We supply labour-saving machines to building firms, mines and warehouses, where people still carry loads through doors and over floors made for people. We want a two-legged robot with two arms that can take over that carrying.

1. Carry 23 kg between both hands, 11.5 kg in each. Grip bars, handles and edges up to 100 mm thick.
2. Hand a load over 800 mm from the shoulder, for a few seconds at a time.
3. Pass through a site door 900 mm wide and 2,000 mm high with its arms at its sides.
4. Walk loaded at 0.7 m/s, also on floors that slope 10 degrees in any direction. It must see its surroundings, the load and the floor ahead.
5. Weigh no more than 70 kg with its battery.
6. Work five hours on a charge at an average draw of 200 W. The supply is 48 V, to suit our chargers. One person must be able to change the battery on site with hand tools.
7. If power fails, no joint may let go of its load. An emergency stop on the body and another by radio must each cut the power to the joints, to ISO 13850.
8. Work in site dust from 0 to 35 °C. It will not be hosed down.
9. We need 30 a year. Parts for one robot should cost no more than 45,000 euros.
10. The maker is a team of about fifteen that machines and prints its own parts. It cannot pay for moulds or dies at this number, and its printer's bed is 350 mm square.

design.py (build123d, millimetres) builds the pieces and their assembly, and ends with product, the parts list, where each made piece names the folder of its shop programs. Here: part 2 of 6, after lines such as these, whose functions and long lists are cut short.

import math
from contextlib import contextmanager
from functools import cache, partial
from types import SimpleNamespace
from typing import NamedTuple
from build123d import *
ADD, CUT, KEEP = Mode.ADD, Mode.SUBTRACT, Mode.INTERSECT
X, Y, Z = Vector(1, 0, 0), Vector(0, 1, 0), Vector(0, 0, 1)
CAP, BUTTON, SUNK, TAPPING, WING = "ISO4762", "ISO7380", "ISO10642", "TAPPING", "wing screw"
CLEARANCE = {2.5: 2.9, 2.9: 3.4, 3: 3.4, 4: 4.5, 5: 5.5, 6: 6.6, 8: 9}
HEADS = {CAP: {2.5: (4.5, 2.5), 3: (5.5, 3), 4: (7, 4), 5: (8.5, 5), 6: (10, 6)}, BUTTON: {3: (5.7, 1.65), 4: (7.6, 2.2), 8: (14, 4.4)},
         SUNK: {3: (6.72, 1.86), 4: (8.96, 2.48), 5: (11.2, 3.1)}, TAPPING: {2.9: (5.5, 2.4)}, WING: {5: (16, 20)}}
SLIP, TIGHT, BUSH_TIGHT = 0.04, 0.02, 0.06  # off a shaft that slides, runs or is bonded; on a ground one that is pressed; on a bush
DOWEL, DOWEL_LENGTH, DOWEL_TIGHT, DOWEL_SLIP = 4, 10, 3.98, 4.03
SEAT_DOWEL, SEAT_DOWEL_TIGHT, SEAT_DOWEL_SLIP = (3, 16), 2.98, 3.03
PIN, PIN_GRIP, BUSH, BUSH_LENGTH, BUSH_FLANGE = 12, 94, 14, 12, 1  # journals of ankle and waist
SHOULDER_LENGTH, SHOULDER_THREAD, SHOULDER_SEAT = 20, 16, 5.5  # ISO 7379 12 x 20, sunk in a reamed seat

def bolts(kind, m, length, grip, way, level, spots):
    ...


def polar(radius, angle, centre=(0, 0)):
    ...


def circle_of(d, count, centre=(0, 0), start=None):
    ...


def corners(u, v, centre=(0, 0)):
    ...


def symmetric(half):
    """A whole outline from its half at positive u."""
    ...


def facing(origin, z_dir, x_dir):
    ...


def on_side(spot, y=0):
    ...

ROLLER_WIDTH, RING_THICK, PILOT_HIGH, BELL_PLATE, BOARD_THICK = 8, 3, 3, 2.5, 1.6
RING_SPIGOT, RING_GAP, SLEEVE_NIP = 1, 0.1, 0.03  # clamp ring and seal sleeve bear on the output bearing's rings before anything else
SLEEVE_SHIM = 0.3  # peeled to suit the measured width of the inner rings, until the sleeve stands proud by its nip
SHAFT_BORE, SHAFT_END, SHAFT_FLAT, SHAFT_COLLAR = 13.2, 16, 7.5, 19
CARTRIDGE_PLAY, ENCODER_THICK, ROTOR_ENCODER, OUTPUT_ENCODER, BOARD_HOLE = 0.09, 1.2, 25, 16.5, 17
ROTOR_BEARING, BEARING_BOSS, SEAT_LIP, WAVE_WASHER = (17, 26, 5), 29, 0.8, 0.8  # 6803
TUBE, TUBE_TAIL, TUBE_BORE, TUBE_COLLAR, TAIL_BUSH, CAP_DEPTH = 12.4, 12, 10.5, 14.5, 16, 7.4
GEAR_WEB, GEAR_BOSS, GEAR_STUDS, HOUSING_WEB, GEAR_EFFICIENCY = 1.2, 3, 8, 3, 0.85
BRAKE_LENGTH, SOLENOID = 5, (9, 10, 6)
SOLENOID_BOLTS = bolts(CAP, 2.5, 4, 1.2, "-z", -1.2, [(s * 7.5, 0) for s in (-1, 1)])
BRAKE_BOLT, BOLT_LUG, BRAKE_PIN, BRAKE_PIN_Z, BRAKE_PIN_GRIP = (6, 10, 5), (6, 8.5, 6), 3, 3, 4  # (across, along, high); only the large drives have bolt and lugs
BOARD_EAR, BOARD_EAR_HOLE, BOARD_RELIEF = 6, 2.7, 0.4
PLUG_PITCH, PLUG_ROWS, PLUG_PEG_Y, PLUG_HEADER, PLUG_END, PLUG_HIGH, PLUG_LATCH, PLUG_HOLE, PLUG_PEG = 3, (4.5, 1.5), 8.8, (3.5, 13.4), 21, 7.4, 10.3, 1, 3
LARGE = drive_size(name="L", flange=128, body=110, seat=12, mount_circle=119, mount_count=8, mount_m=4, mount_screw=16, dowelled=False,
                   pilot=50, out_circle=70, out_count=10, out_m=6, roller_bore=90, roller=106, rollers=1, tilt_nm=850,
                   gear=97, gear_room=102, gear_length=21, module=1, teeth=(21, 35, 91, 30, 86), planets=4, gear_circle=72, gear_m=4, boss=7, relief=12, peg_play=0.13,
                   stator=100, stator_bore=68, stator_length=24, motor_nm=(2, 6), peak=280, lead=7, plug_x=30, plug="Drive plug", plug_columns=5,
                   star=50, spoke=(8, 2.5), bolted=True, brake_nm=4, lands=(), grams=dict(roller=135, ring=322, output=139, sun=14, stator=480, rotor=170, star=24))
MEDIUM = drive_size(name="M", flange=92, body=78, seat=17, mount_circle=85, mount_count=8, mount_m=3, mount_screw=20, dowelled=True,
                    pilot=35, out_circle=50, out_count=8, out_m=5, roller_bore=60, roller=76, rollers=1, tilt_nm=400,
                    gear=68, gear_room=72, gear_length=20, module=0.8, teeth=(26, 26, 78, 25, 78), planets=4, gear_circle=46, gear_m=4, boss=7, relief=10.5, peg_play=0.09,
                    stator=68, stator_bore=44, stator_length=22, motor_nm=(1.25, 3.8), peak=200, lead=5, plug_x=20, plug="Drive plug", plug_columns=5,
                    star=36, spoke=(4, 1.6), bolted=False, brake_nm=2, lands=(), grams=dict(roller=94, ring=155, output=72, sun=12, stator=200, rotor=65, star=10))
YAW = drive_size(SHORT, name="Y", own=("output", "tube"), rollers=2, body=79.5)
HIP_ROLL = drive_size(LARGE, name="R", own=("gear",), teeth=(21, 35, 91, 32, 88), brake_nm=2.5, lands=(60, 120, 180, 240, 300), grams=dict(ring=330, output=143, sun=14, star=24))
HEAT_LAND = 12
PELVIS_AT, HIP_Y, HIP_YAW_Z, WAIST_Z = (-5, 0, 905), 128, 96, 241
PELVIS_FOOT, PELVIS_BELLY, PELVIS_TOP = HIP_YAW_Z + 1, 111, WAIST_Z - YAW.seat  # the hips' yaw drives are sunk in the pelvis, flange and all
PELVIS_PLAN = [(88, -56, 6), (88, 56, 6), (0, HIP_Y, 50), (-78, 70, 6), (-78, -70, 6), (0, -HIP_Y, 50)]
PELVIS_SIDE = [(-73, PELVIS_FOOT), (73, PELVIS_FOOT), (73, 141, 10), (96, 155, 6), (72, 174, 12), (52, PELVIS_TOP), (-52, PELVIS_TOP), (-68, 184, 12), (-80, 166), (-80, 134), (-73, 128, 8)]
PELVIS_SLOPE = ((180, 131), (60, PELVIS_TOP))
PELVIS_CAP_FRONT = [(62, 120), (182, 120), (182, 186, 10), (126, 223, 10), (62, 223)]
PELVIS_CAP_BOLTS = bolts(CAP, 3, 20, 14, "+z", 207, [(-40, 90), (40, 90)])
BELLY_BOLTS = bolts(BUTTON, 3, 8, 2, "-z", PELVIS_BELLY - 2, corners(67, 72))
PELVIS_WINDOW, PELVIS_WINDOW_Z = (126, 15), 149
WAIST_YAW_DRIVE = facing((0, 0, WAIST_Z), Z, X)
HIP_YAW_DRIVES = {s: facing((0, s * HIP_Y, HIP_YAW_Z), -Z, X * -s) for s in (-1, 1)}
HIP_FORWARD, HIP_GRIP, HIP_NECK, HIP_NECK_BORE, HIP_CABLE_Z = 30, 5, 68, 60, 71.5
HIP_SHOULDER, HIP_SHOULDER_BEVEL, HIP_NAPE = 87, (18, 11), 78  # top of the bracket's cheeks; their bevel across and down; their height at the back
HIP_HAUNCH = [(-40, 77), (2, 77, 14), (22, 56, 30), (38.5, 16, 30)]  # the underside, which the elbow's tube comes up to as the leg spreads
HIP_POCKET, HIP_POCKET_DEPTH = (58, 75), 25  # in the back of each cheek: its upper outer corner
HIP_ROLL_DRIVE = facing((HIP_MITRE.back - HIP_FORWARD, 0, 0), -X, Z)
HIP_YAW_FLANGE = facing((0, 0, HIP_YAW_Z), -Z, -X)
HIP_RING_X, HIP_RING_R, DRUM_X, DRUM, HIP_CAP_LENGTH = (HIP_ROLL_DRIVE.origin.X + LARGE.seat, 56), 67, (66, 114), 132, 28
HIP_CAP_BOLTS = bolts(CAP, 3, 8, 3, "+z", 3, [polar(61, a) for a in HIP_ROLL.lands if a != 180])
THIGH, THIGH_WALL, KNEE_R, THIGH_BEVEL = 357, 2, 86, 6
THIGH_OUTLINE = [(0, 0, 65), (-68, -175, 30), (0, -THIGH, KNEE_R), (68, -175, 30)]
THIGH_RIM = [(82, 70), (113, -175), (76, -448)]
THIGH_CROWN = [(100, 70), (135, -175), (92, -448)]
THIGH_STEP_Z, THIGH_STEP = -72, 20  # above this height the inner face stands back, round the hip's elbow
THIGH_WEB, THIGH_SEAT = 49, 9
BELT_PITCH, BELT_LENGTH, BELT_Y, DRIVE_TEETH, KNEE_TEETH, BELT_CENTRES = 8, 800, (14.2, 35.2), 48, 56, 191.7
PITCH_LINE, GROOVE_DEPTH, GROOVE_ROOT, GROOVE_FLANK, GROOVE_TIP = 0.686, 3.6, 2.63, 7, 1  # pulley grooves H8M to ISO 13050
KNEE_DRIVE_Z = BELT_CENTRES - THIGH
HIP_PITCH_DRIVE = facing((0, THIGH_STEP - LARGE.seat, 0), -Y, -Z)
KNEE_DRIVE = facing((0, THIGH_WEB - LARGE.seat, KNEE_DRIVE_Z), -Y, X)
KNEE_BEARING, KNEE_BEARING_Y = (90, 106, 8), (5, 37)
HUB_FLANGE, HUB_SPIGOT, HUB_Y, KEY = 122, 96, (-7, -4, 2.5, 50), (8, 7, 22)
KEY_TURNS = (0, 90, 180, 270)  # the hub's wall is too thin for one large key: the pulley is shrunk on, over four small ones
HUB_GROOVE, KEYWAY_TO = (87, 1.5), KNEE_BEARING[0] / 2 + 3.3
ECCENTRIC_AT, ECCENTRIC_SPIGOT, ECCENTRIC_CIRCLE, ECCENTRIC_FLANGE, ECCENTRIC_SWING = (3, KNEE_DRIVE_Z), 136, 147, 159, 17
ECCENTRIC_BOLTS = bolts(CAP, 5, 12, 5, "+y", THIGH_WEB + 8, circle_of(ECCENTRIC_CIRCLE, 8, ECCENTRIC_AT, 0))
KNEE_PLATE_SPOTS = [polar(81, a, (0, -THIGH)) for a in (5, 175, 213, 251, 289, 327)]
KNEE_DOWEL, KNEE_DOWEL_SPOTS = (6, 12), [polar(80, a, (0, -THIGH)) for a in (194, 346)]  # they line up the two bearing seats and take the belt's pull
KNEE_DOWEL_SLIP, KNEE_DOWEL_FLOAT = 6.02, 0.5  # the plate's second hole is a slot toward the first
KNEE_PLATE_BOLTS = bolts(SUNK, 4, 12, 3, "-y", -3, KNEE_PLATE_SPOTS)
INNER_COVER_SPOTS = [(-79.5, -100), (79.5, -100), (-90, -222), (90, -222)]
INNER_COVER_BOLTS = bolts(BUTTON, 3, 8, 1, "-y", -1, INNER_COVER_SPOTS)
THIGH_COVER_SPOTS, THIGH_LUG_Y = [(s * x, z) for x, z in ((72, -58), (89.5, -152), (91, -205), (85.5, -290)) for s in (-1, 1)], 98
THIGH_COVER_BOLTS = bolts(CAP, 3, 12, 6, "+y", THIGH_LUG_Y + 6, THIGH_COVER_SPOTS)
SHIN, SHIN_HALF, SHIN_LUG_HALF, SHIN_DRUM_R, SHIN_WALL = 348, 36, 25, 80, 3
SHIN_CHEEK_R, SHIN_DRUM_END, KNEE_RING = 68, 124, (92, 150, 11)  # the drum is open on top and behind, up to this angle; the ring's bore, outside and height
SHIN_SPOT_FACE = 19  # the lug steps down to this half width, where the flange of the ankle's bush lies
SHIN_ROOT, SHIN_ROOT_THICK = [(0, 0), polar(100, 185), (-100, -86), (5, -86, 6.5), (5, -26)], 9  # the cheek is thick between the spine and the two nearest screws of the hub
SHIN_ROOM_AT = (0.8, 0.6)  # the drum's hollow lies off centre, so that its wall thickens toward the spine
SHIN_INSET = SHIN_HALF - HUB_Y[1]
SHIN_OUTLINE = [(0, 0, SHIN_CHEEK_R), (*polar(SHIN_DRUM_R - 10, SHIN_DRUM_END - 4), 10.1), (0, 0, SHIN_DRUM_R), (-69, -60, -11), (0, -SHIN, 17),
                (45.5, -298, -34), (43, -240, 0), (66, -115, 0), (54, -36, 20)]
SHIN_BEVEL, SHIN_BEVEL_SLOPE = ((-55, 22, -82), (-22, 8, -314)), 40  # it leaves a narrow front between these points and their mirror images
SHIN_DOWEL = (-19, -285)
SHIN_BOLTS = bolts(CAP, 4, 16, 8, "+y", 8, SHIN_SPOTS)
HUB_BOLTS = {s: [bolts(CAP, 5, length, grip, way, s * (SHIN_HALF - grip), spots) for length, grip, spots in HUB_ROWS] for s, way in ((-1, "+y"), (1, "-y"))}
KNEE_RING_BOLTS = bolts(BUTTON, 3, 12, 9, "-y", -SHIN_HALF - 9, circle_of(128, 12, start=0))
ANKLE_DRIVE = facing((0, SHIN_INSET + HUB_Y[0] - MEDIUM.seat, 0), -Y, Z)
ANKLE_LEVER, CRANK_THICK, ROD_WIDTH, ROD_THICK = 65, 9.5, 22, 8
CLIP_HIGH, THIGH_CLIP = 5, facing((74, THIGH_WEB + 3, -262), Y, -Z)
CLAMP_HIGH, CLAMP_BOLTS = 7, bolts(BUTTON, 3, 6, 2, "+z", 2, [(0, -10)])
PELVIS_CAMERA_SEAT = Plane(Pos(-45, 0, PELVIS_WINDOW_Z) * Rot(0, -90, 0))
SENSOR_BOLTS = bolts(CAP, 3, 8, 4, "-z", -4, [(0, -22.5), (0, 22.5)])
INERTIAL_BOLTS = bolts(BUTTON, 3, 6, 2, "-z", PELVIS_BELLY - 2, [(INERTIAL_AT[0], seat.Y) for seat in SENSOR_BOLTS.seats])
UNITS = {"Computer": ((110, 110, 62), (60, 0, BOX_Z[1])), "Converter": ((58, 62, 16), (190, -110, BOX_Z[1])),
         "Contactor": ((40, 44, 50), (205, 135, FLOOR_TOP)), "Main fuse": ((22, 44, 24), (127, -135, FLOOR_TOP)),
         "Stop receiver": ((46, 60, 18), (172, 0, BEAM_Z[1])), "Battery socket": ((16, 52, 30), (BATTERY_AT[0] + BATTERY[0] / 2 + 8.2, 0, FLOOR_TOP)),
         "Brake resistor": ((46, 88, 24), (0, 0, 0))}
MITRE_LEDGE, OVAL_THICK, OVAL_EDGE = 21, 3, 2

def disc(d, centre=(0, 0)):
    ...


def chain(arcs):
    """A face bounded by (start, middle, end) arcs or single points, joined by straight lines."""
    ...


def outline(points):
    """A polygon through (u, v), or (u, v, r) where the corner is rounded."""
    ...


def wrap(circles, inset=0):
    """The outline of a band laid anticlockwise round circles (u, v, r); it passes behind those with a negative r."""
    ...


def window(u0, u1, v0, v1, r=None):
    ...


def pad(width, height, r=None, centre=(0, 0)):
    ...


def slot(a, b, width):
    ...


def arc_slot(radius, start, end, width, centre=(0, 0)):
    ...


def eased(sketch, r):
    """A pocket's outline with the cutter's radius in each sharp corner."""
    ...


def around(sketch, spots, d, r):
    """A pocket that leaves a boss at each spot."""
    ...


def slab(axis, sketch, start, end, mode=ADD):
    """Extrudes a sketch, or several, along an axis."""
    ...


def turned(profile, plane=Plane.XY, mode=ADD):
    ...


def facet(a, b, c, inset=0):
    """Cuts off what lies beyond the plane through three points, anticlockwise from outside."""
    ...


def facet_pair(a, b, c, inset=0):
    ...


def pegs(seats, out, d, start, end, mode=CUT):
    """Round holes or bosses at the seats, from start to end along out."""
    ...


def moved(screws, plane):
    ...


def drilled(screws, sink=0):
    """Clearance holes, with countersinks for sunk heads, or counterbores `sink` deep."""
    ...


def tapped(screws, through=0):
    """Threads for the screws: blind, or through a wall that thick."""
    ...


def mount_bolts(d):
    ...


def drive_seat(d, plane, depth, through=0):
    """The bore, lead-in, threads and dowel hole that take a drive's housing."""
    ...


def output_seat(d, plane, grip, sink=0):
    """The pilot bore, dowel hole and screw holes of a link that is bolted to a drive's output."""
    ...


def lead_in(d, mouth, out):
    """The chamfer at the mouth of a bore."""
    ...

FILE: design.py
# ======== Standard parts

def make_screw(kind, m, length):
    head, high = HEADS[kind][m]
    shank = [(0, -length), (m, -length)]
    with BuildPart() as part:
        if kind == SUNK:
            turned(shank + [(m, -high), (head, 0), (0, 0)])
        elif kind == WING:
            turned(shank + [(m, 0), (head, 0), (head, 6), (9, 8), (9, 11), (0, 11)])
            slab("y", outline(symmetric([(14, 10), (14, 17), (9, high)])), -4, 4)
        elif kind == CAP:
            turned(shank + [(m, 0), (head, 0), (head, high), (0, high)])
        else:
            turned(shank + [(m, 0), (head, 0), (head, 0.3 * high), (0.55 * head, high), (0, high)])
        if kind != WING:
            top = 0 if kind == SUNK else high
            slab("z", outline(circle_of(0.85 * m, 6)), top - 0.55 * high, top, CUT)
    return part.part


def make_dowel(d, length):
    with BuildPart() as part:
        turned([(0, 0), (d, 0, 0.4), (d, length, 0.4), (0, length)])
    return part.part


def raceway(d, width, vee):
    return [(d, width / 2 - 1.5), (d + 3, width / 2), (d, width / 2 + 1.5)] if vee else []


def make_inner_ring(bore, outside, width, vee):
    with BuildPart() as part:
        turned([(bore, 0), (outside, 0), *raceway(outside, width, vee), (outside, width), (bore, width)])
    return part.part


def make_outer_ring(bore, outside, width, vee):
    """A bearing's outer ring, with the room of its rolling parts and seals."""
    land = (bore + outside) / 2
    with BuildPart() as part:
        turned([(bore, 0.3), (land, 0.3), (land, 0), (outside, 0), (outside, width), (land, width), (land, width - 0.3), (bore, width - 0.3), *raceway(bore, width, vee)[::-1]])
    return part.part


def make_shoulder_screw():
    """z = 0 is the step between the shoulder and its M10 thread."""
    head = SHOULDER_LENGTH + 9
    with BuildPart() as part:
        turned([(0, -SHOULDER_THREAD), (10, -SHOULDER_THREAD), (10, 0), (PIN - SLIP, 0, 0.6), (PIN - SLIP, SHOULDER_LENGTH), (18, SHOULDER_LENGTH), (18, head, 0.8), (0, head)])
        slab("z", outline(circle_of(7, 6)), head - 5, head, CUT)
    return part.part


def make_set_screw():
    with BuildPart() as part:
        turned([(0, 0), (4, 0), (4, -5, 0.7), (0, -5)])
        slab("z", outline(circle_of(2.3, 6)), -2, 0, CUT)
    return part.part


def make_grommet(hole, wall, bore, lip):
    top = wall + 1.5
    with BuildPart() as part:
        turned([(bore, -1.5, 1), (lip, -1.5, 1), (lip, 0), (hole, 0), (hole, wall), (lip, wall), (lip, top, 1), (bore, top, 1)])
    return part.part


def make_cable_clip():
    with BuildPart() as part:
        slab("z", pad(12, 14, 1), 0, 1.5)
        slab("x", window(-4, 4, 0, CLIP_HIGH + 4, 1) - disc(5.7, (0, CLIP_HIGH)), -2, 2)
    return part.part


def make_cable_clamp(d):
    """A screwed P-clamp that takes the pull off a cable of that diameter."""
    with BuildPart() as part:
        slab("z", window(-5, 5, -14, 0, 1), 0, CLAMP_BOLTS.grip)
        slab("x", wrap([(0, CLAMP_HIGH, d / 2 + 1.5), (-4, 0, 0), (4, 0, 0)]) - disc(d, (0, CLAMP_HIGH)), -5, 5)
        drilled(CLAMP_BOLTS)
    return part.part


def make_bush(flanged):
    """Wrapped bush with a lead-in at its top; a flange lies at z = 0."""
    bore, seat = PIN + 0.02, BUSH + BUSH_TIGHT
    foot = [(20, 0), (20, BUSH_FLANGE), (seat, BUSH_FLANGE)] if flanged else [(seat, 0, 0.5)]
    with BuildPart() as part:
        turned([(bore, 0), *foot, (seat, BUSH_LENGTH, 0.5), (bore, BUSH_LENGTH)])
    return part.part


def make_e_clip():
    with BuildPart() as part:
        slab("z", disc(18.5) - disc(9) - window(0, 10, -3.8, 3.8), 0, 1.1)
    return part.part


def make_pivot_pin():
    """Headed pin with a groove for a DIN 6799 clip."""
    d, groove = PIN - SLIP, -PIN_GRIP - 0.1
    with BuildPart() as part:
        turned([(0, 2), (19, 2, 0.5), (19, 0), (d, 0), (d, groove), (9, groove), (9, groove - 1.2), (d, groove - 1.2), (d, groove - 3.5, 0.6), (0, groove - 3.5)])
    return part.part


# ======== Rotary drives

def flutes(d, start, end, ribs, lands=()):
    """Thins the wall round the motor, leaving a rib for each screw and a land at each of the angles."""
    ribbed, = eased(disc(d.stator + 3) + [disc(7, spot) for spot in ribs] + [slot((0, 0), polar(d.body / 2 + 3, a), HEAT_LAND) for a in lands], 5.5)
    slab("z", disc(d.body + 30) - ribbed, start, end, CUT)


def housing_section(d):
    body, seat, face = d.body - CARTRIDGE_PLAY, ROTOR_BEARING[1], d.z_flange
    return [(d.flange, face), (d.flange, -d.seat), (body, -d.seat), (body, d.z_bell, 0.5), (d.stator, d.z_bell, 0.3), (d.stator, d.z_stator),
            (seat, d.z_stator, 0.3), (seat, d.z_web - SEAT_LIP), (seat - 2.5, d.z_web - SEAT_LIP), (seat - 2.5, d.z_web), (d.gear, d.z_web),
            (d.gear, d.z_mesh, 0.3), (d.gear_room, d.z_mesh), (d.gear_room, d.z_gear, 0.3), (d.roller, d.z_gear), (d.roller, face, 0.3)]


def make_drive_housing(d):
    web = d.z_web - HOUSING_WEB
    pilot_end = d.z_stator + 1 if d.lands else d.z_mesh - 3.5 if d.gear_room > d.stator else -d.seat - 8
    with BuildPart() as part:
        turned(housing_section(d))
        drilled(mount_bolts(d))
        if d.dowelled:
            slab("z", disc(SEAT_DOWEL_TIGHT, d.dowel_spot), -d.seat, d.z_flange, CUT)
        tapped(d.ring_bolts, through=d.seat + d.z_heads - d.ring_bolts.grip if d.seat < 15 else 0)
        flutes(d, d.z_bell, pilot_end, d.ribs, d.lands)
        tapped(d.bell_bolts)
        tapped(d.cap_bolts)
        slab("z", disc(d.stator - 4) - disc(BEARING_BOSS), d.z_stator, web, CUT)
        if d.stud_circle > 2 * BEARING_BOSS:  # thinner inside the ring gear's studs
            slab("z", disc(d.stud_circle - 9) - disc(BEARING_BOSS), web, d.z_web - 1.5, CUT)
        slab("z", [disc(DOWEL_SLIP, spot) for spot in circle_of(d.stud_circle, GEAR_STUDS)], web, d.z_web, CUT)
    return part.part


def make_clamp_ring(d):
    """Its spigot centres the seal and clamps the bearing's outer ring."""
    boss, spigot, foot = d.mount_circle - HEADS[CAP][d.mount_m][0] - 1.5, d.roller - SLIP, d.z_roller + RING_SPIGOT
    with BuildPart() as part:
        turned([(d.seal, d.z_roller, 0.3), (spigot, d.z_roller, 0.3), (spigot, foot), (d.flange, foot), (d.flange, d.z_heads), (boss, d.z_heads), (boss, -2, 0.4), (d.seal, -2, 0.3)])
        drilled(mount_bolts(d))
        drilled(d.ring_bolts)
    return part.part


def output_section(d):
    seat = d.roller_bore + TIGHT
    return [(d.pilot - 5, PILOT_HIGH, 1), (d.pilot - SLIP, PILOT_HIGH, 0.5), (d.pilot - SLIP, 0), (seat, 0, 0.5), (seat, d.z_gear), (d.sleeve, d.z_gear),
            (d.sleeve, d.z_output), (TUBE, d.z_output), (TUBE, d.z_tube, 0.3), (d.pilot - 5, d.z_tube)]


def make_output_flange(d):
    back, screws = d.z_output, d.gear_bolts
    with BuildPart() as part:
        turned(output_section(d))
        tapped(bolts(CAP, d.out_m, 9, 0, "+z", 0, circle_of(d.out_circle, d.out_count)))
        drilled(screws)
        pegs(screws.seats, Z, d.relief, 0, -screws.seats[0].Z)
        pegs(screws.seats, Z, d.boss, back - screws.seats[0].Z, -screws.grip)
        slab("z", disc(DOWEL_TIGHT, (d.out_circle / 2, 0)), -DOWEL_LENGTH / 2 - 1, 0, CUT)
    return part.part


def make_seal_sleeve(d):
    bore, foot = d.roller_bore + TIGHT + SLIP, d.z_roller + SLEEVE_SHIM - SLEEVE_NIP
    with BuildPart() as part:
        turned([(bore, 0), (d.sleeve, 0, 0.5), (d.sleeve, foot), (bore, foot, 0.3)])
    return part.part


def make_cable_tube(d):
    """Its collar stops in the output flange, its shoulder places the encoder ring, and its tail runs in the cap's bush."""
    body, tail, mouth, shoulder, end = TUBE - SLIP, TUBE_TAIL - SLIP, d.z_tube + 2, d.z_cap - 0.5, d.z_cap - 5.6
    with BuildPart() as part:
        turned([(TUBE_BORE, mouth, 1.2), (TUBE_COLLAR, mouth), (TUBE_COLLAR, d.z_tube), (body, d.z_tube), (body, shoulder), (tail, shoulder), (tail, end, 0.3), (TUBE_BORE, end)])
    return part.part


def make_tail_bush():
    """Stands still with the cap: it carries the tube's tail, and its flared throat keeps the cores off the turning rim. z = 0 is the board's back."""
    seat, throat = TAIL_BUSH + BUSH_TIGHT, TUBE_BORE - 0.3
    with BuildPart() as part:
        turned([(TUBE_TAIL, -3, 0.3), (TAIL_BUSH + 2, -3), (TAIL_BUSH + 2, -4), (seat, -4), (seat, -CAP_DEPTH, 0.3), (throat, -CAP_DEPTH, 1.1), (throat, -5.9), (TUBE_TAIL, -5.9)])
    return part.part


def rotor_bearing_levels(d):
    """The lower faces of the rotor's two bearings: the front one is fixed, the rear one slides against a wave washer."""
    return d.z_web - SEAT_LIP - ROTOR_BEARING[2], d.z_brake + SEAT_LIP + WAVE_WASHER


def make_rotor_shaft(d):
    front, rear = rotor_bearing_levels(d)
    end, journal, collar, width = SHAFT_END - SLIP, ROTOR_BEARING[0] + 0.01, SHAFT_COLLAR - SLIP, ROTOR_BEARING[2]
    nose, tail = d.z_web + 9, d.z_encoder - 2
    with BuildPart() as part:
        turned([(SHAFT_BORE, nose), (end, nose, 0.3), (end, d.z_web + 0.5), (journal, d.z_web + 0.5), (journal, front), (collar, front, 0.3), (collar, rear + width, 0.3),
                (journal, rear + width), (journal, d.z_brake - 0.5), (end, d.z_brake - 0.5), (end, tail, 0.3), (SHAFT_BORE, tail)])
        for start, stop in ((d.z_web + 0.5, nose), (tail, d.z_brake - 0.5)):  # flats drive the sun gear and the brake's hub
            slab("z", window(SHAFT_FLAT, SHAFT_END, -SHAFT_END, SHAFT_END), start, stop, CUT)
    return part.part


def d_bore():
    return disc(SHAFT_END) & window(-SHAFT_END, SHAFT_FLAT + SLIP, -SHAFT_END, SHAFT_END)


def make_sun_gear(d):
    with BuildPart() as part:
        slab("z", disc(d.teeth[0] * d.module) - d_bore(), d.z_web + 0.5, d.z_mesh)
        slab("z", disc(SHAFT_END + 2) - d_bore(), d.z_mesh, d.z_output - GEAR_WEB - 0.5)
    return part.part


def bell_section(d):
    body, seat, lip, boss = d.body - 0.4, ROTOR_BEARING[1], d.z_brake + SEAT_LIP, d.z_bell + 3
    crest = d.z_brake - BOLT_LUG[2]
    floor = [(d.room, crest), (d.star + 2, crest), (d.star + 2, d.z_brake)] if d.bolted else [(d.room, d.z_brake)]
    return [(seat, boss, 0.3), (BEARING_BOSS, boss), (BEARING_BOSS, d.z_bell + 0.8), (d.stator - SLIP, d.z_bell + 0.8, 0.3), (d.stator - SLIP, d.z_bell), (body, d.z_bell),
            (body, d.z_cap), (d.board + 0.2, d.z_cap), (d.board + 0.2, d.z_board), (d.room, d.z_board, 0.3), *floor, (seat - 3.5, d.z_brake), (seat - 3.5, lip), (seat, lip)]


def solenoid_seat(d):
    return Plane((0, d.solenoid_y, d.z_brake))


def make_end_bell(d):
    """Two notches in its rim clock the board. In the large size two lugs guide the brake's bolt, and take its side load."""
    lugs, lug_end = BRAKE_BOLT[0] / 2 + BOLT_LUG[0], d.star / 2 + 1 + BOLT_LUG[1]
    with BuildPart() as part:
        turned(bell_section(d))
        flutes(d, d.z_cap, d.z_brake - 1, d.ribs + d.ears)
        slab("z", pad(BOARD_EAR + 0.1, d.body + 2), d.z_cap, d.z_board, CUT)
        if d.bolted:
            slab("z", [disc(d.room) - window(-lugs, lugs, -lug_end, 0, 2), pad(BRAKE_BOLT[0] + 0.1, 2 * lug_end + 2)], d.z_board, d.z_brake, CUT)
        drilled(d.bell_bolts)
        drilled(d.cap_bolts)
        tapped(d.board_bolts)
        if d.room > 2 * BEARING_BOSS:  # thinner, except under the brake
            pier = 15 if d.bolted else 11
            slab("z", eased(disc(d.room - 1) - disc(BEARING_BOSS + 1) - window(-pier, pier, -d.room, 0), 5.5), d.z_brake, d.z_brake + 1.8, CUT)
        tapped(moved(SOLENOID_BOLTS, solenoid_seat(d)), through=BELL_PLATE + 0.8)
        slab("z", disc(d.lead + 0.5, (d.lead_x, 0)), d.z_brake, d.z_bell + 1, CUT)  # way for the motor's leads
    return part.part


def cap_section(d):
    floor, boss = d.z_end + 1.2, d.z_cap - 4
    relief = [(d.room, d.z_cap - BOARD_RELIEF), (d.board + 1, d.z_cap - BOARD_RELIEF), (d.board + 1, d.z_cap)]  # clear of the thickest board
    return [*relief, (d.body - 0.4, d.z_cap), (d.body - 0.4, d.z_cap - 2.5, 0.4), (d.room + 3, d.z_cap - 2.5), (d.room + 3, d.z_end, 0.5),
            (TAIL_BUSH, d.z_end), (TAIL_BUSH, boss, 0.3), (TAIL_BUSH + 4, boss), (TAIL_BUSH + 4, floor), (d.room, floor)]


def make_drive_cap(d):
    """It ends at the headers, and is cut back for a finger beside each plug and for the board's screws."""
    edge, back = d.plug_x - d.plug_wide / 2 - 0.3, -BOARD_EAR / 2 - 1.5
    half = [(back, d.body), (back, PLUG_HEADER[1], 6.5), (edge, PLUG_HEADER[1], 2)]
    with BuildPart() as part:
        turned(cap_section(d))
        drilled(d.cap_bolts)
        slab("z", outline([*half, *((x, -y, *r) for x, y, *r in half[::-1]), (d.body, -d.body), (d.body, d.body)]), d.z_end, d.z_cap, CUT)
    return part.part


def plug_pins(d, port):
    """The pins of one header on the board, by their numbers."""
    return [(d.plug_x + port * PLUG_PITCH * (k - (d.plug_columns - 1) / 2), port * y) for y in PLUG_ROWS for k in range(d.plug_columns)]


def plug_pegs(d):
    return corners(d.plug_wide / 2 - 5.45, PLUG_PEG_Y, (d.plug_x, 0))


def make_driver_board(d):
    """Its two ears lie in the end bell's notches and are screwed down there, so that the encoders keep their zero."""
    holes = [disc(PLUG_HOLE, spot) for port in (-1, 1) for spot in plug_pins(d, port)] + [disc(PLUG_PEG, spot) for spot in plug_pegs(d)]
    with BuildPart() as part:
        slab("z", disc(d.board) + slot(*d.ears, BOARD_EAR), 0, BOARD_THICK)
        slab("z", [disc(BOARD_HOLE), *holes, *(disc(BOARD_EAR_HOLE, spot) for spot in d.ears)], 0, BOARD_THICK, CUT)
    return part.part


def make_drive_plug(d):
    """Right-angle header with its plug in it; the wires leave toward +y."""
    (back, mouth), header, plug = PLUG_HEADER, d.plug_wide / 2, d.plug_wide / 2 - 1.4
    with BuildPart() as part:
        slab("z", window(-header, header, back, mouth), 0, PLUG_HIGH)
        slab("z", window(3 - header, header - 3, PLUG_ROWS[1] - 0.3, back), 0, 5.5)
        slab("z", window(-plug, plug, mouth, PLUG_END), 0.3, PLUG_HIGH - 0.3)
        slab("x", outline([(mouth - 4, PLUG_HIGH), (mouth, PLUG_HIGH - 1), (mouth + 2.5, PLUG_HIGH - 1), (mouth + 2.5, 8.6), (PLUG_END, 9.2), (PLUG_END, PLUG_LATCH), (mouth - 4, 9)]), -1.7, 1.7)
    return part.part


def make_ring_gear(d):
    """The bought reducer's fixed ring, with its stepped planets standing in it; the teeth are left out"""
    sun, planet, fixed, step, _ = (teeth * d.module for teeth in d.teeth)
    foot, spots = d.z_web + GEAR_WEB, circle_of(sun + planet, d.planets)
    with BuildPart() as part:
        turned([(d.gear - SLIP, d.z_mesh), (d.gear - SLIP, d.z_web, 0.3), (d.stud_circle - 6, d.z_web), (d.stud_circle - 6, foot), (fixed, foot), (fixed, d.z_mesh)])
        slab("z", [disc(DOWEL - d.peg_play, spot) for spot in circle_of(d.stud_circle, GEAR_STUDS)], d.z_web - HOUSING_WEB, d.z_web)
        slab("z", [disc(planet - 0.4, spot) for spot in spots], foot, d.z_mesh - 0.5)
        slab("z", [disc(step - 0.4, spot) for spot in spots], d.z_mesh - 0.5, d.z_output - GEAR_WEB - 0.5)
        slab("z", [disc(0.65 * step, spot) for spot in spots], foot, d.z_output, CUT)
    return part.part


def make_output_ring(d):
    """The reducer's turning ring; its tapped bosses are driving dogs in the output flange."""
    pitch, web, top = d.teeth[4] * d.module, d.z_output - GEAR_WEB, d.z_output + GEAR_BOSS
    rim, spots = pitch + 7 * d.module, [(seat.X, seat.Y) for seat in d.gear_bolts.seats]
    with BuildPart() as part:
        turned([(SHAFT_END, d.z_output), (rim, d.z_output), (rim, d.z_mesh + 0.5), (pitch, d.z_mesh + 0.5), (pitch, web), (SHAFT_END, web)])
        slab("z", [disc(d.boss - d.peg_play, spot) for spot in spots], d.z_output, top)
        slab("z", [disc(d.gear_m, spot) for spot in spots], web, top, CUT)
    return part.part


def make_stator(d):
    top, foot = d.z_stator, d.z_stator - d.stator_length
    with BuildPart() as part:
        turned([(d.stator - SLIP, top), (d.stator - SLIP, foot), (d.stator_bore, foot, 2), (d.stator_bore, top, 2)])
    return part.part


def make_rotor(d):
    front, rear = rotor_bearing_levels(d)
    top, foot, rim = d.z_stator - 1.5, d.z_stator - d.stator_length + 2.5, d.stator_bore - 1
    hub = (front - 1, rear + ROTOR_BEARING[2] + 1)
    with BuildPart() as part:
        turned([(rim, top), (rim, foot), (rim - 9, foot), (rim - 9, hub[1]), (SHAFT_COLLAR, hub[1]), (SHAFT_COLLAR, hub[0]), (rim - 9, hub[0]), (rim - 9, top)])
    return part.part


def make_brake_solenoid(reach):
    """Without current, its spring pushes the pin 2.5 forward, between the star's spokes. It is drawn under power, with the pin drawn back"""
    width, length, height = SOLENOID
    with BuildPart() as part:
        slab("z", pad(width, length), -height, 0)
        slab("z", pad(20, 6, 1), -SOLENOID_BOLTS.grip, 0)
        slab("y", disc(BRAKE_PIN, (0, -BRAKE_PIN_Z)), length / 2, length / 2 + reach)
        drilled(SOLENOID_BOLTS)
    return part.part


def make_brake_bolt():
    """Hardened block on the solenoid's pin, in the solenoid's frame: the pin only pushes it."""
    (across, along, high), back = BRAKE_BOLT, SOLENOID[1] / 2 + 0.5
    with BuildPart() as part:
        slab("y", pad(across, high, centre=(0, -BRAKE_PIN_Z)), back, back + along)
        slab("y", disc(BRAKE_PIN + 0.1, (0, -BRAKE_PIN_Z)), back, back + BRAKE_PIN_GRIP + 0.5, CUT)
    return part.part


def make_brake_star(d):
    """A star wheel between the sprung friction faces of a slip hub: caught by the pin, it brakes the rotor and then holds it."""
    middle, (wide, thick) = d.z_brake - BRAKE_PIN_Z, d.spoke
    with BuildPart() as part:
        slab("z", disc(SHAFT_END + 2), d.z_encoder, d.z_brake - 0.5)
        slab("z", disc(d.star / 2 + 7), middle - 1.8, middle + 1.8)
        slab("z", disc(d.star) & (pad(d.star + 2, wide) + pad(wide, d.star + 2)), middle - thick / 2, middle + thick / 2)
        slab("z", d_bore(), d.z_encoder, d.z_brake, CUT)
    return part.part


# ======== Pelvis and hips

def pelvis_slope():
    (y0, z0), (y1, z1) = PELVIS_SLOPE
    return (0, y0, z0), (0, y1, z1), (10, y0, z0)


def between_hips(sketch, ring):
    return (sketch - [disc(ring, (0, s * HIP_Y)) for s in (-1, 1)]).faces().sort_by(SortBy.AREA)[-1]

def make_pelvis():
    with BuildPart() as part:
        slab("z", wrap(PELVIS_PLAN), PELVIS_FOOT, PELVIS_TOP)
        slab("y", outline(PELVIS_SIDE), -200, 200, KEEP)
        facet_pair(*pelvis_slope())
        slab("z", between_hips(pad(200, 380), 99), PELVIS_FOOT, PELVIS_BELLY, CUT)
        # Rooms for the drives, the camera and the cables
        room = between_hips(wrap(PELVIS_PLAN, 2.5) & pad(141, 300), 100)
        slab("z", around(room, corners(68, 72), 10, 8.5), PELVIS_BELLY, 170, CUT)
        for depth, width, roof in ((130, 140, 184), (123, 172, 184), (120, 146, 196), (112, 168, 196), (111, 150, 207), (103, 122, PELVIS_TOP - 7)):
            slab("z", pad(depth, width, 14), 170, roof, CUT)
        for s in (-1, 1):
            slab("z", disc(YAW.flange + 1, (0, s * HIP_Y)), PELVIS_FOOT, HIP_YAW_Z + YAW.seat, CUT)
            slab("z", disc(95, (0, s * HIP_Y)), HIP_YAW_Z + YAW.seat + 7, PELVIS_TOP, CUT)
            slab("z", pad(62, 50, 9, (0, s * 90)), 150, PELVIS_TOP, CUT)
            drive_seat(YAW, HIP_YAW_DRIVES[s], 7, through=7)
            screws = moved(PELVIS_CAP_BOLTS, Plane.XY.rotated((0, 0, 90 - 90 * s)))
            pegs(screws.seats, Z, 9, -screws.grip, 20)
            tapped(screws)
        drive_seat(YAW, WAIST_YAW_DRIVE, 7, through=7)
        slab("x", pad(*PELVIS_WINDOW, 5.5, (0, PELVIS_WINDOW_Z)), -90, -55, CUT)
        slab("x", pad(PELVIS_WINDOW[0] + 16, PELVIS_WINDOW[1] + 9, 5.5, (0, PELVIS_WINDOW_Z)), -90, -77, CUT)
        tapped(BELLY_BOLTS)
    return part.part


def make_pelvis_cap():
    a, b, c = pelvis_slope()
    with BuildPart() as room:
        slab("z", [disc(94, (0, HIP_Y)), pad(62, 50, 9, (0, 96))], 120, 230)
        slab("x", outline([(60, 120), (179, 120), (179, 184), (125, 220), (60, 220)]), -60, 60, KEEP)
        slab("y", outline(symmetric([(60, 120), (60, 188), (38, 221)])), 0, 200, KEEP)
    with BuildPart() as part:
        slab("z", wrap([(0, HIP_Y, 50), (-46, 72, 8), (46, 72, 8)]), 120, 230)
        slab("x", outline(PELVIS_CAP_FRONT), -60, 60, KEEP)
        slab("y", outline(symmetric([(63, 120), (63, 189), (39, 225)])), 0, 200, KEEP)
        facet(a, c, b)
        add(room.part, mode=CUT)
        low, high = (Vector(0, *corner[:2]) for corner in PELVIS_CAP_FRONT[2:4])
        extrude(facing((low + high) / 2, (high - low).cross(X), X) * pad(44, 36, 8, (0, -4)), -1, mode=CUT)
        drilled(PELVIS_CAP_BOLTS, 20)
    return part.part


def unit_bolts(name, length=8):
    """The two screws through the feet of a bought electric unit."""
    (_, width, _), (x, y, z) = UNITS[name]
    return bolts(CAP, 4, length, 3, "+z", z + 3, [(x, y + s * (width / 2 + 6)) for s in (-1, 1)])


CAMERA_STAND_BOLTS = bolts(TAPPING, 2.9, 9.5, 2, "-z", PELVIS_BELLY - 2, [(-39, -12), (-39, 12)])


def make_belly_plate():
    with BuildPart() as part:
        slab("z", eased(between_hips(wrap(PELVIS_PLAN, 0.5) & pad(145, 300), 100), 3), PELVIS_BELLY - 2, PELVIS_BELLY)
        drilled(BELLY_BOLTS)
        drilled(CAMERA_STAND_BOLTS)
        drilled(INERTIAL_BOLTS)
    return part.part


def make_camera_stand():
    x = PELVIS_CAMERA_SEAT.origin.X
    with BuildPart() as part:
        slab("y", outline([(x, PELVIS_BELLY), (x + 14, PELVIS_BELLY), (x + 12, 124), (x + 4, 140), (x + 4, 155), (x, 155)]), -28, 28)
        drilled(moved(SENSOR_BOLTS, PELVIS_CAMERA_SEAT))
        tapped(CAMERA_STAND_BOLTS)
        slab("x", window(-5, 5, 136, 160), x, x + 14, CUT)
    return part.part


def make_hip_bracket():
    """A slim neck under the yaw drive widens into two cheeks, which arch over the elbow and run down into a drum round the roll drive's flange."""
    (seat, back), half, (across, down) = HIP_RING_X, HIP_RING_R, HIP_SHOULDER_BEVEL
    nose, front, (y, z) = HIP_HAUNCH[0][0], HIP_HAUNCH[-1][0], HIP_POCKET
    with BuildPart() as part:
        slab("x", wrap([(0, 0, half), *symmetric([(half, HIP_SHOULDER - down, 0), (half - across, HIP_SHOULDER, 0)])]), nose, back)
        slab("z", window(nose, front, -half - 1, half + 1) - wrap([(0, 0, HIP_NECK / 2), (front, -half, 0), (back, 0, 0), (front, half, 0)]), -half, HIP_SHOULDER, CUT)
        slab("x", disc(LARGE.flange + 1), nose, seat, CUT)
        slab("y", outline([*HIP_HAUNCH, (front, -half), (nose, -half)]), -half, half, CUT)
        slab("y", outline([(front, HIP_SHOULDER), (back, HIP_NAPE), (back, HIP_SHOULDER)]), -half, half, CUT)
        slab("z", disc(HIP_NECK), HIP_SHOULDER, HIP_YAW_Z)
        slab("z", eased(disc(HIP_NECK_BORE) & window(nose, front - 10.7, -half, half), 5.2), 0, HIP_YAW_Z - HIP_GRIP, CUT)
        slab("x", eased(window(-y, y, 0, z) - disc(2 * half) - pad(30, 200), 4.2), back - HIP_POCKET_DEPTH, back, CUT)
        drive_seat(LARGE, HIP_ROLL_DRIVE, back - seat, through=back - seat)
        output_seat(YAW, HIP_YAW_FLANGE, HIP_GRIP)
        slab("x", disc(8.5, (0, HIP_CABLE_Z)), 12, back, CUT)  # cable way
    return part.part


DRUM_STEP, DRUM_END = (x - HIP_RING_X[1] for x in DRUM_X)
DRUM_GROOVES = [(DRUM - 1, z, z + 1) for z in (24, 29, 51)]
DRUM_SET_SCREWS = [facing(way * ((LARGE.body - CARTRIDGE_PLAY) / 2 + 5) + Z * DRUM_STEP / 2, way, Z) for way in (-X, Y)]


def drum_section():
    return [(LARGE.body, 0, 0.5), (LARGE.body + 10, 0), (LARGE.body + 10, DRUM_STEP), (DRUM, DRUM_STEP, 1), (DRUM, DRUM_END), (LARGE.body, DRUM_END)]


def make_hip_drum():
    """Guard and heat sink round the roll drive, along z from the bracket's back. Its collar and five ribs lie on the drive's housing, in thermal paste."""
    ribs = [slot(polar(45, a), polar(70, a), HEAT_LAND - 3) for a in HIP_ROLL.lands]
    with BuildPart() as part:
        turned(drum_section())
        for root, start, end in DRUM_GROOVES:
            slab("z", disc(DRUM + 1) - disc(root), start, end, CUT)
        slab("z", eased(disc(DRUM - 4) - ribs, 5.5), DRUM_STEP + 2, DRUM_END, CUT)
        tapped(moved(HIP_CAP_BOLTS, Plane.XY.offset(DRUM_END)))
        for seat in DRUM_SET_SCREWS:
            pegs([seat.origin], seat.z_dir, 4, -6, 1)
        slab("x", slot((0, DRUM_STEP + 5.5), (0, DRUM_STEP + 19), 9), 60, DRUM, CUT)  # cable way
    return part.part


def make_hip_cap():
    with BuildPart() as part:
        turned([(DRUM - 1, 0), (DRUM - 3, 3), (104, HIP_CAP_LENGTH, 2), (0, HIP_CAP_LENGTH), (0, HIP_CAP_LENGTH - 2), (100, HIP_CAP_LENGTH - 2), (114, 12), (114, 0)])
        drilled(HIP_CAP_BOLTS, 25)
        slab("z", disc(120) & window(42, DRUM, -DRUM, DRUM), 0, 8.5, CUT)  # cable way
    return part.part


OVAL = facing(Vector(1, 1, 0).normalized() * OVAL_THICK, (-1, -1, 0), (1, -1, 0))


def oval_bolts(m):
    return moved(bolts(SUNK, 3, 8, OVAL_THICK, "+z", OVAL_THICK, corners(*m.screws)), OVAL)


def mitre_flanges(m):
    """The output faces that a mitred elbow joins: the one behind it and the one beside it."""
    return facing((m.back, 0, 0), -X, Z), facing((0, m.out, 0), -Y, Z)


def make_mitre(m):
    """Two tubes at a right angle, open at the oval where the screws of both flanges go in."""
    legs = []
    for axis, length, keep in (("x", m.back, Keep.TOP), ("y", m.out, Keep.BOTTOM)):
        with BuildPart() as leg:
            slab(axis, disc(2 * m.r), -m.r, length)
            split(bisect_by=OVAL, keep=Keep.BOTTOM)
            split(bisect_by=Plane((0, 0, 0), z_dir=(1, -1, 0)), keep=keep)
        legs.append(leg.part)
    room = eased(disc(2 * (m.r - m.wall)) & pad(200, 2 * m.flat), 11) + ([slot((0, -m.groove), (0, m.groove), 20.5)] if m.groove else [])
    with BuildPart() as part:
        add(legs)
        slab("x", room, -m.r, m.back - m.floor, CUT)
        slab("y", room, -m.r, m.out - m.floor - m.sink, CUT)
        if m.sink:  # a ledge stays where the cutter's holder would meet the other tube
            well, = eased(disc(2 * (m.r - m.wall)) & window(-m.r, MITRE_LEDGE, -m.flat, m.flat), 11)
            slab("y", well + disc(m.drive.pilot + 4), 0, m.out - m.floor, CUT)
        for flange, sink in zip(mitre_flanges(m), (0, m.sink)):
            output_seat(m.drive, flange, m.floor, sink)
        tapped(oval_bolts(m))
    return part.part


def make_oval_cover(m):
    with BuildPart() as part:
        with BuildSketch(OVAL):
            Ellipse(m.r * math.sqrt(2) + 1, m.r)
        extrude(amount=OVAL_THICK)
        fillet(part.faces().sort_by(Axis(OVAL.origin, OVAL.z_dir))[-1].edges(), OVAL_EDGE)
        drilled(oval_bolts(m))
    return part.part


# ======== Thigh and knee

def under_arc(arc, drop=0):
    """All that lies inboard of an arc through three (y, z)."""
    points = [Vector(y - drop, z) for y, z in arc]
    return chain([points, [Vector(-10, arc[2][1])], [Vector(-10, arc[0][1])]])


def make_thigh_frame():
    inside, knee, top = wrap(THIGH_OUTLINE, THIGH_WALL), (0, -THIGH), THIGH_RIM[1][0] + 1
    seat = KNEE_BEARING_Y[1]
    with BuildPart() as part:
        slab("y", wrap(THIGH_OUTLINE), 0, top)
        slab("x", under_arc(THIGH_RIM), -110, 110, KEEP)
        slab("y", window(-110, 110, THIGH_STEP_Z, 70), 0, THIGH_STEP, CUT)
        # Belt room inboard of the web, drive rooms outboard
        slab("y", around(inside & window(-110, 110, -500, THIGH_STEP_Z - 3), KNEE_PLATE_SPOTS + KNEE_DOWEL_SPOTS + INNER_COVER_SPOTS, 11, 5.5), 0, THIGH_WEB, CUT)
        slab("y", [disc(KNEE_DOWEL[0] - TIGHT, spot) for spot in KNEE_DOWEL_SPOTS], 0, KNEE_DOWEL[1] - 2, CUT)
        slab("y", inside, THIGH_LUG_Y, top, CUT)
        slab("y", around(inside, THIGH_COVER_SPOTS, 10, 8.5), THIGH_WEB + 3, top, CUT)
        slab("y", around(wrap(THIGH_OUTLINE, THIGH_WALL + 0.6) & window(-110, 110, THIGH_STEP_Z, 70) - [window(s * 65, s * 110, THIGH_STEP_Z, -58) for s in (-1, 1)], THIGH_COVER_SPOTS[:2], 14, 10.5), THIGH_STEP + THIGH_SEAT, top, CUT)
        slab("y", disc(ECCENTRIC_FLANGE, ECCENTRIC_AT), THIGH_WEB - 4, THIGH_WEB)
        slab("y", disc(KNEE_BEARING[1] + 8, knee), seat, THIGH_WEB)
        turned([(0, seat), (KNEE_BEARING[1] + 1, seat), (KNEE_BEARING[1], seat + 0.5), (KNEE_BEARING[1], seat + 8), (101, seat + 8), (101, top), (0, top)], facing(on_side(knee), Y, X), CUT)
        lightening = [pad(124, 46, 18, (0, -271)), disc(18, (-58, -90)), disc(18, (58, -90))] + [slot(polar(71, a, knee), polar(71, a + 18, knee), 17.5) for a in (173, 218, 261, 304, 349)]
        slab("y", lightening, THIGH_WEB, THIGH_WEB + 3, CUT)
        drive_seat(LARGE, HIP_PITCH_DRIVE, THIGH_SEAT, through=THIGH_SEAT)
        slab("y", disc(ECCENTRIC_SPIGOT, ECCENTRIC_AT), THIGH_WEB - 4, THIGH_WEB + 3, CUT)
        tapped(ECCENTRIC_BOLTS, through=7)
        tapped(moved(CLAMP_BOLTS, THIGH_CLIP), through=3)
        for screws in (KNEE_PLATE_BOLTS, INNER_COVER_BOLTS, THIGH_COVER_BOLTS):
            tapped(screws)
    return part.part


def crowned(wall):
    """The thigh cover's body, less a wall: a crowned face with a broad bevel all round."""
    with BuildPart() as part:
        slab("y", wrap(THIGH_OUTLINE, wall), 60, 140)
        slab("x", under_arc(THIGH_CROWN, wall), -110, 110, KEEP)
        chamfer(part.faces().sort_by(Axis.Y)[-1].edges(), THIGH_BEVEL - 0.6 * wall)
        for s in (-1, 1):
            for points in ([(98, 117, -175), (62, 135, -175), (64, 105, 10)], [(98, 117, -175), (86, 104, -360), (62, 135, -175)]):
                facet(*[(s * x, y, z) for x, y, z in points[::s]], wall)
    return part.part


@cache
def thigh_shell():
    with BuildPart() as posts:
        slab("y", [disc(11, spot) & wrap(THIGH_OUTLINE, THIGH_WALL + 0.3) for spot in THIGH_COVER_SPOTS], THIGH_LUG_Y, 140)
        add(crowned(1), mode=KEEP)
    with BuildPart() as part:
        add(crowned(0))
        add(crowned(2), mode=CUT)
        slab("x", under_arc(THIGH_RIM, -0.2), -110, 110, CUT)
        add(posts.part)
        drilled(THIGH_COVER_BOLTS)
        pegs(THIGH_COVER_BOLTS.seats, Y, 6, 0, 40)
    return part.part


def make_thigh_cover(upper):
    """Parted at its crease, as it is longer than the printer"""
    with BuildPart() as part:
        add(thigh_shell())
        split(bisect_by=Plane.XY.offset(THIGH_CROWN[1][1] - 1), keep=Keep.TOP if upper else Keep.BOTTOM)
    return part.part


def make_thigh_inner_cover():
    with BuildPart() as part:
        slab("y", (wrap(THIGH_OUTLINE) & window(-110, 110, -325, THIGH_STEP_Z)) - disc(2 * KNEE_R + 1, (0, -THIGH)), -1, 0)
        drilled(INNER_COVER_BOLTS)
    return part.part


KNEE_AXIS = facing((0, 0, 0), Y, X)


def make_knee_plate():
    seat, y = KNEE_BEARING[1], KNEE_BEARING_Y[0]
    first, (u, v) = ((x, z + THIGH) for x, z in KNEE_DOWEL_SPOTS)
    with BuildPart() as part:
        turned([(HUB_FLANGE + 2, -3), (2 * KNEE_R, -3), (2 * KNEE_R, 0), (HUB_FLANGE + 9, 0), (HUB_FLANGE + 9, y + 1.5), (seat + 7, y + 1.5), (seat + 7, y + 7.5),
                (seat, y + 7.5, 0.5), (seat, y), (101, y), (101, HUB_Y[2] + 1), (HUB_FLANGE + 2, HUB_Y[2] + 1)], KNEE_AXIS)
        drilled(moved(KNEE_PLATE_BOLTS, Plane.XY.offset(THIGH)))
        slab("y", [disc(KNEE_DOWEL_SLIP, first), slot((u - KNEE_DOWEL_FLOAT, v), (u + KNEE_DOWEL_FLOAT, v), KNEE_DOWEL_SLIP)], -KNEE_PLATE_BOLTS.grip, 0, CUT)
    return part.part


HUB_FRAME = Plane((0, -SHIN_INSET, 0))  # the shin's frame, seen from the hub
KEY_Y = KNEE_BEARING_Y[0] + KNEE_BEARING[2] + 1


def key_outline():
    return slot((0, KEY_Y + KEY[0] / 2), (0, KEY_Y + KEY[2] - KEY[0] / 2), KEY[0])


def make_knee_hub():
    (nose, face, back, end), (root, width) = HUB_Y, HUB_GROOVE
    journal, groove, key = KNEE_BEARING[0] + 0.01, KNEE_BEARING_Y[1] + KNEE_BEARING[2], make_knee_key()
    with BuildPart() as part:
        turned([(MEDIUM.body, nose), (HUB_SPIGOT - SLIP, nose, 0.5), (HUB_SPIGOT - SLIP, face), (HUB_FLANGE, face), (HUB_FLANGE, back), (95, back), (95, KNEE_BEARING_Y[0]),
                (journal, KNEE_BEARING_Y[0]), (journal, groove), (root, groove), (root, groove + width), (journal, groove + width), (journal, end, 0.8), (83, end), (83, 40), (MEDIUM.body, 40)], KNEE_AXIS)
        drive_seat(MEDIUM, Plane(HUB_FRAME.location * ANKLE_DRIVE.location), 10)
        for screws in HUB_BOLTS[1]:
            tapped(moved(screws, HUB_FRAME), through=back - face)
        add([Rot(0, turn, 0) * key for turn in KEY_TURNS], mode=CUT)
    return part.part


def make_knee_key():
    with BuildPart() as part:
        slab("z", key_outline(), KNEE_BEARING[0] / 2 - 4, KNEE_BEARING[0] / 2 - 4 + KEY[1])
    return part.part


def pulley_outside(teeth):
    return teeth * BELT_PITCH / math.pi - 2 * PITCH_LINE


def pulley_grooves(teeth, start, end):
    """Each has a round root and flared flanks, which a radius blends into the tips."""
    r = pulley_outside(teeth) / 2
    root, up, across = Vector(r - GROOVE_DEPTH + GROOVE_ROOT, 0), Vector(polar(1, GROOVE_FLANK)), Vector(polar(1, GROOVE_FLANK + 90))
    beside = root + across * (GROOVE_ROOT + GROOVE_TIP)
    tip = beside + up * (math.sqrt((r - GROOVE_TIP) ** 2 - beside.dot(across) ** 2) - beside.dot(up))
    blend = [tip + way.normalized() * GROOVE_TIP for way in (-across, tip.normalized() - across, tip)]
    half = [root + across * GROOVE_ROOT, *blend, tip.normalized() * (r + 2)]
    other = [Vector(p.X, -p.Y) for p in half]
    groove = chain([[other[0], root - X * GROOVE_ROOT, half[0]], half[1:4], half[4:], other[4:], other[3:0:-1]])
    slab("y", [Rot(0, 0, 360 * k / teeth) * groove for k in range(teeth)], start, end, CUT)


def make_knee_pulley(keyway=True):
    """Its flange guides the belt's outer edge, that of the drive pulley the inner one."""
    tips, bore, start, flange, end = pulley_outside(KNEE_TEETH), KNEE_BEARING[0] - 0.05, KEY_Y - 1, BELT_Y[1] + 0.2, KNEE_BEARING_Y[1]
    with BuildPart() as part:
        turned([(bore, start, 0.5), (96, start), (96, start + 1), (tips, start + 1), (tips, flange), (tips + 5, flange), (tips + 5, end - 0.4),
                (96, end - 0.4), (96, end), (bore, end, 0.5)], KNEE_AXIS)
        pulley_grooves(KNEE_TEETH, start, flange)
        slab("y", [arc_slot(56.5, turn + a, turn + a + 20, 16.5) for turn in KEY_TURNS for a in (14, 56)], start, end, CUT)
        if keyway:
            slab("y", [Rot(0, 0, turn) * window(-KEY[0] / 2, KEY[0] / 2, 30, KEYWAY_TO) for turn in KEY_TURNS], start, end, CUT)
    return part.part


PULLEY_FLANGE = facing((0, KNEE_DRIVE.origin.Y, 0), -Y, X)


def make_drive_pulley():
    tips, start, end = pulley_outside(DRIVE_TEETH), BELT_Y[0] - 2, PULLEY_FLANGE.origin.Y
    with BuildPart() as part:
        turned([(tips - 13, start), (tips + 6, start), (tips + 6, start + 1.5), (tips, start + 1.5), (tips, end), (LARGE.pilot, end), (LARGE.pilot, end - 5), (tips - 13, end - 5)], KNEE_AXIS)
        pulley_grooves(DRIVE_TEETH, start + 1.5, end)
        output_seat(LARGE, PULLEY_FLANGE, 5)
    return part.part


def make_knee_belt():
    """Its back, without the teeth that lie in the pulleys' grooves"""
    wheels = [(0, KNEE_DRIVE_Z, pulley_outside(DRIVE_TEETH) / 2), (0, -THIGH, pulley_outside(KNEE_TEETH) / 2)]
    with BuildPart() as part:
        slab("y", wrap(wheels, -2.6) - wrap(wheels, -0.05), *BELT_Y)
    return part.part


def make_belt_eccentric():
    """Seat of the knee drive. Turned within its slots it shifts the drive 0.9 either way, and set on by one or two slots up to 3, to fit and tighten the belt"""
    with BuildPart() as part:
        slab("y", disc(ECCENTRIC_SPIGOT - CARTRIDGE_PLAY, ECCENTRIC_AT), THIGH_WEB, THIGH_WEB + 3)
        slab("y", disc(ECCENTRIC_FLANGE, ECCENTRIC_AT), THIGH_WEB + 3, THIGH_WEB + 8)
        slots = [arc_slot(ECCENTRIC_CIRCLE / 2, a - ECCENTRIC_SWING, a + ECCENTRIC_SWING, CLEARANCE[5], ECCENTRIC_AT) for a in range(0, 360, 45)]
        slab("y", slots, THIGH_WEB + 3, THIGH_WEB + 8, CUT)
        drive_seat(LARGE, KNEE_DRIVE, 8, through=8)
    return part.part


# ======== Shin, ankle and foot

@cache
def shin_half():
    """Half of the shin, at +y: a channel that is open behind, for the crank and the rod. Its waist leaves the rod's pin room as the toes point down.
    It hangs on the hub by one cheek, whose thick root takes the bending from the weight and the rod's pull."""
    head = [(-58, -36), (-49, -68, 6.5), (-37, -73, 5), (-37, -87, 5), (-46, -96, 6.5)]
    spine = [*head, (-39, -155, 6.5), (-26, -163, 5), (-26, -177, 5), (-34, -186, 6.5), (-28, -240, 6.5), (-15, -248, 5), (-12, -310, 6.5)]
    top, foot = map(Vector, SHIN_BEVEL)
    along, length = (foot - top).normalized(), (foot - top).length
    out = Vector(polar(1, SHIN_BEVEL_SLOPE)).cross(along)
    root, floor = outline(SHIN_ROOT), SHIN_HALF - SHIN_ROOT_THICK
    with BuildPart() as part:
        slab("y", wrap(SHIN_OUTLINE), 0, SHIN_HALF)
        facet((0, SHIN_HALF, -SHIN_DRUM_R), (10, SHIN_HALF, -SHIN_DRUM_R), (0, SHIN_LUG_HALF, 20 - SHIN))
        extrude(facing(top, along.cross(out), along) * outline([(-19, 16), (0, 0, 10), (length, 0, 10), (length + 19, 16)]), 40, both=True, mode=CUT)
        behind = [(100, 95), polar(115, SHIN_DRUM_END), polar(20, SHIN_DRUM_END)]
        room = outline([(-8, 0), (-8, -86, 6.5), (100, -86), *behind]) + disc(2 * (SHIN_DRUM_R - SHIN_WALL), SHIN_ROOM_AT)
        slab("y", room, 0, floor, CUT)
        beside, = eased(room - root - window(-100, SHIN_ROOT[-1][0], -100, SHIN_ROOT[-1][1]), 6.5)
        slab("y", (beside & room) + disc(HUB_SPIGOT + 1), floor, SHIN_HALF - SHIN_WALL, CUT)
        slab("y", outline([*spine, (100, -310), *behind]), 0, 13, CUT)
        slab("y", outline([*head, (-38, -155, 6.5), *spine[6:8], (-32, -186, 6.5), (-22, -240, 6.5), (-15, -248, 5), (-9, -310, 6.5), (100, -310), *behind]), 13, 18, CUT)
        slab("y", outline([*head[:3], (-36, -130, 6.5), (-26, -163, 6.5), (-14, -250, 6.5), (-3, -310, 6.5), (100, -310), *behind]), 18, 23, CUT)
        for x, end, depth in ((-8, -272, 25), (-12, -232, 26.7), (-17, -192, 28.5), (-24, -152, 30.3), (-30, -112, 32)):
            slab("y", window(x, 100, end, -40, 6.5), 23, min(depth, floor), CUT)
            if depth > floor:
                slab("y", eased(window(x, 100, end, -40) - root, 6.5), floor, depth, CUT)
        slab("y", [disc(HUB_SPIGOT), disc(BUSH, (0, -SHIN))], 0, SHIN_HALF, CUT)
        slab("y", outline([(36, -SHIN), (0, 22 - SHIN, 19), (-36, -SHIN), (0, -SHIN - 40)]), SHIN_SPOT_FACE, SHIN_HALF, CUT)
        lead_in(BUSH, (0, SHIN_SPOT_FACE, -SHIN), Y)
        for screws in HUB_BOLTS[1]:
            drilled(screws)
        tapped(moved(KNEE_RING_BOLTS, Plane.XY.rotated((0, 0, 180))), through=SHIN_ROOT_THICK)
    return part.part


def make_shin_right_half():
    with BuildPart() as part:
        add(shin_half())
        drilled(SHIN_BOLTS, 30)
        slab("y", disc(DOWEL_SLIP, SHIN_DOWEL), 0, 6, CUT)
    return part.part


def make_shin_left_half():
    with BuildPart() as part:
        mirror(shin_half(), about=Plane.XZ)
        tapped(SHIN_BOLTS)
        slab("y", disc(DOWEL_TIGHT, SHIN_DOWEL), -5, 0, CUT)
    return part.part


def make_knee_ring():
    """Stands proud of the shin's inner cheek, and takes the knock when the knees meet."""
    (bore, outside, high), y, seats = KNEE_RING, -SHIN_HALF, KNEE_RING_BOLTS.seats
    crest, seat = y - high, seats[0].Y
    with BuildPart() as part:
        turned([(bore, y), (outside, y, 1), (outside, crest, 3), (139, crest), (137, seat), (119, seat), (117, crest), (bore, crest, 3)], KNEE_AXIS)
        slab("y", disc(2 * SHIN_CHEEK_R - 3) - disc(HUB_SPIGOT + 3) - [disc(8, (p.X, p.Z)) for p in seats], seat + 2, y, CUT)
        drilled(KNEE_RING_BOLTS)
    return part.part


def crank_arm(throw, tip, boss, bore, depth):
    """A boss behind the arm gives the pin's seat its depth."""
    slab("z", wrap([(0, 0, 33), (throw, 0, tip / 2)]), 0, CRANK_THICK)
    slab("z", disc(boss, (throw, 0)), CRANK_THICK - depth, 0)
    output_seat(MEDIUM, Plane.XY, 4, CRANK_THICK - 4)
    slab("z", disc(bore, (throw, 0)), CRANK_THICK - depth, CRANK_THICK, CUT)
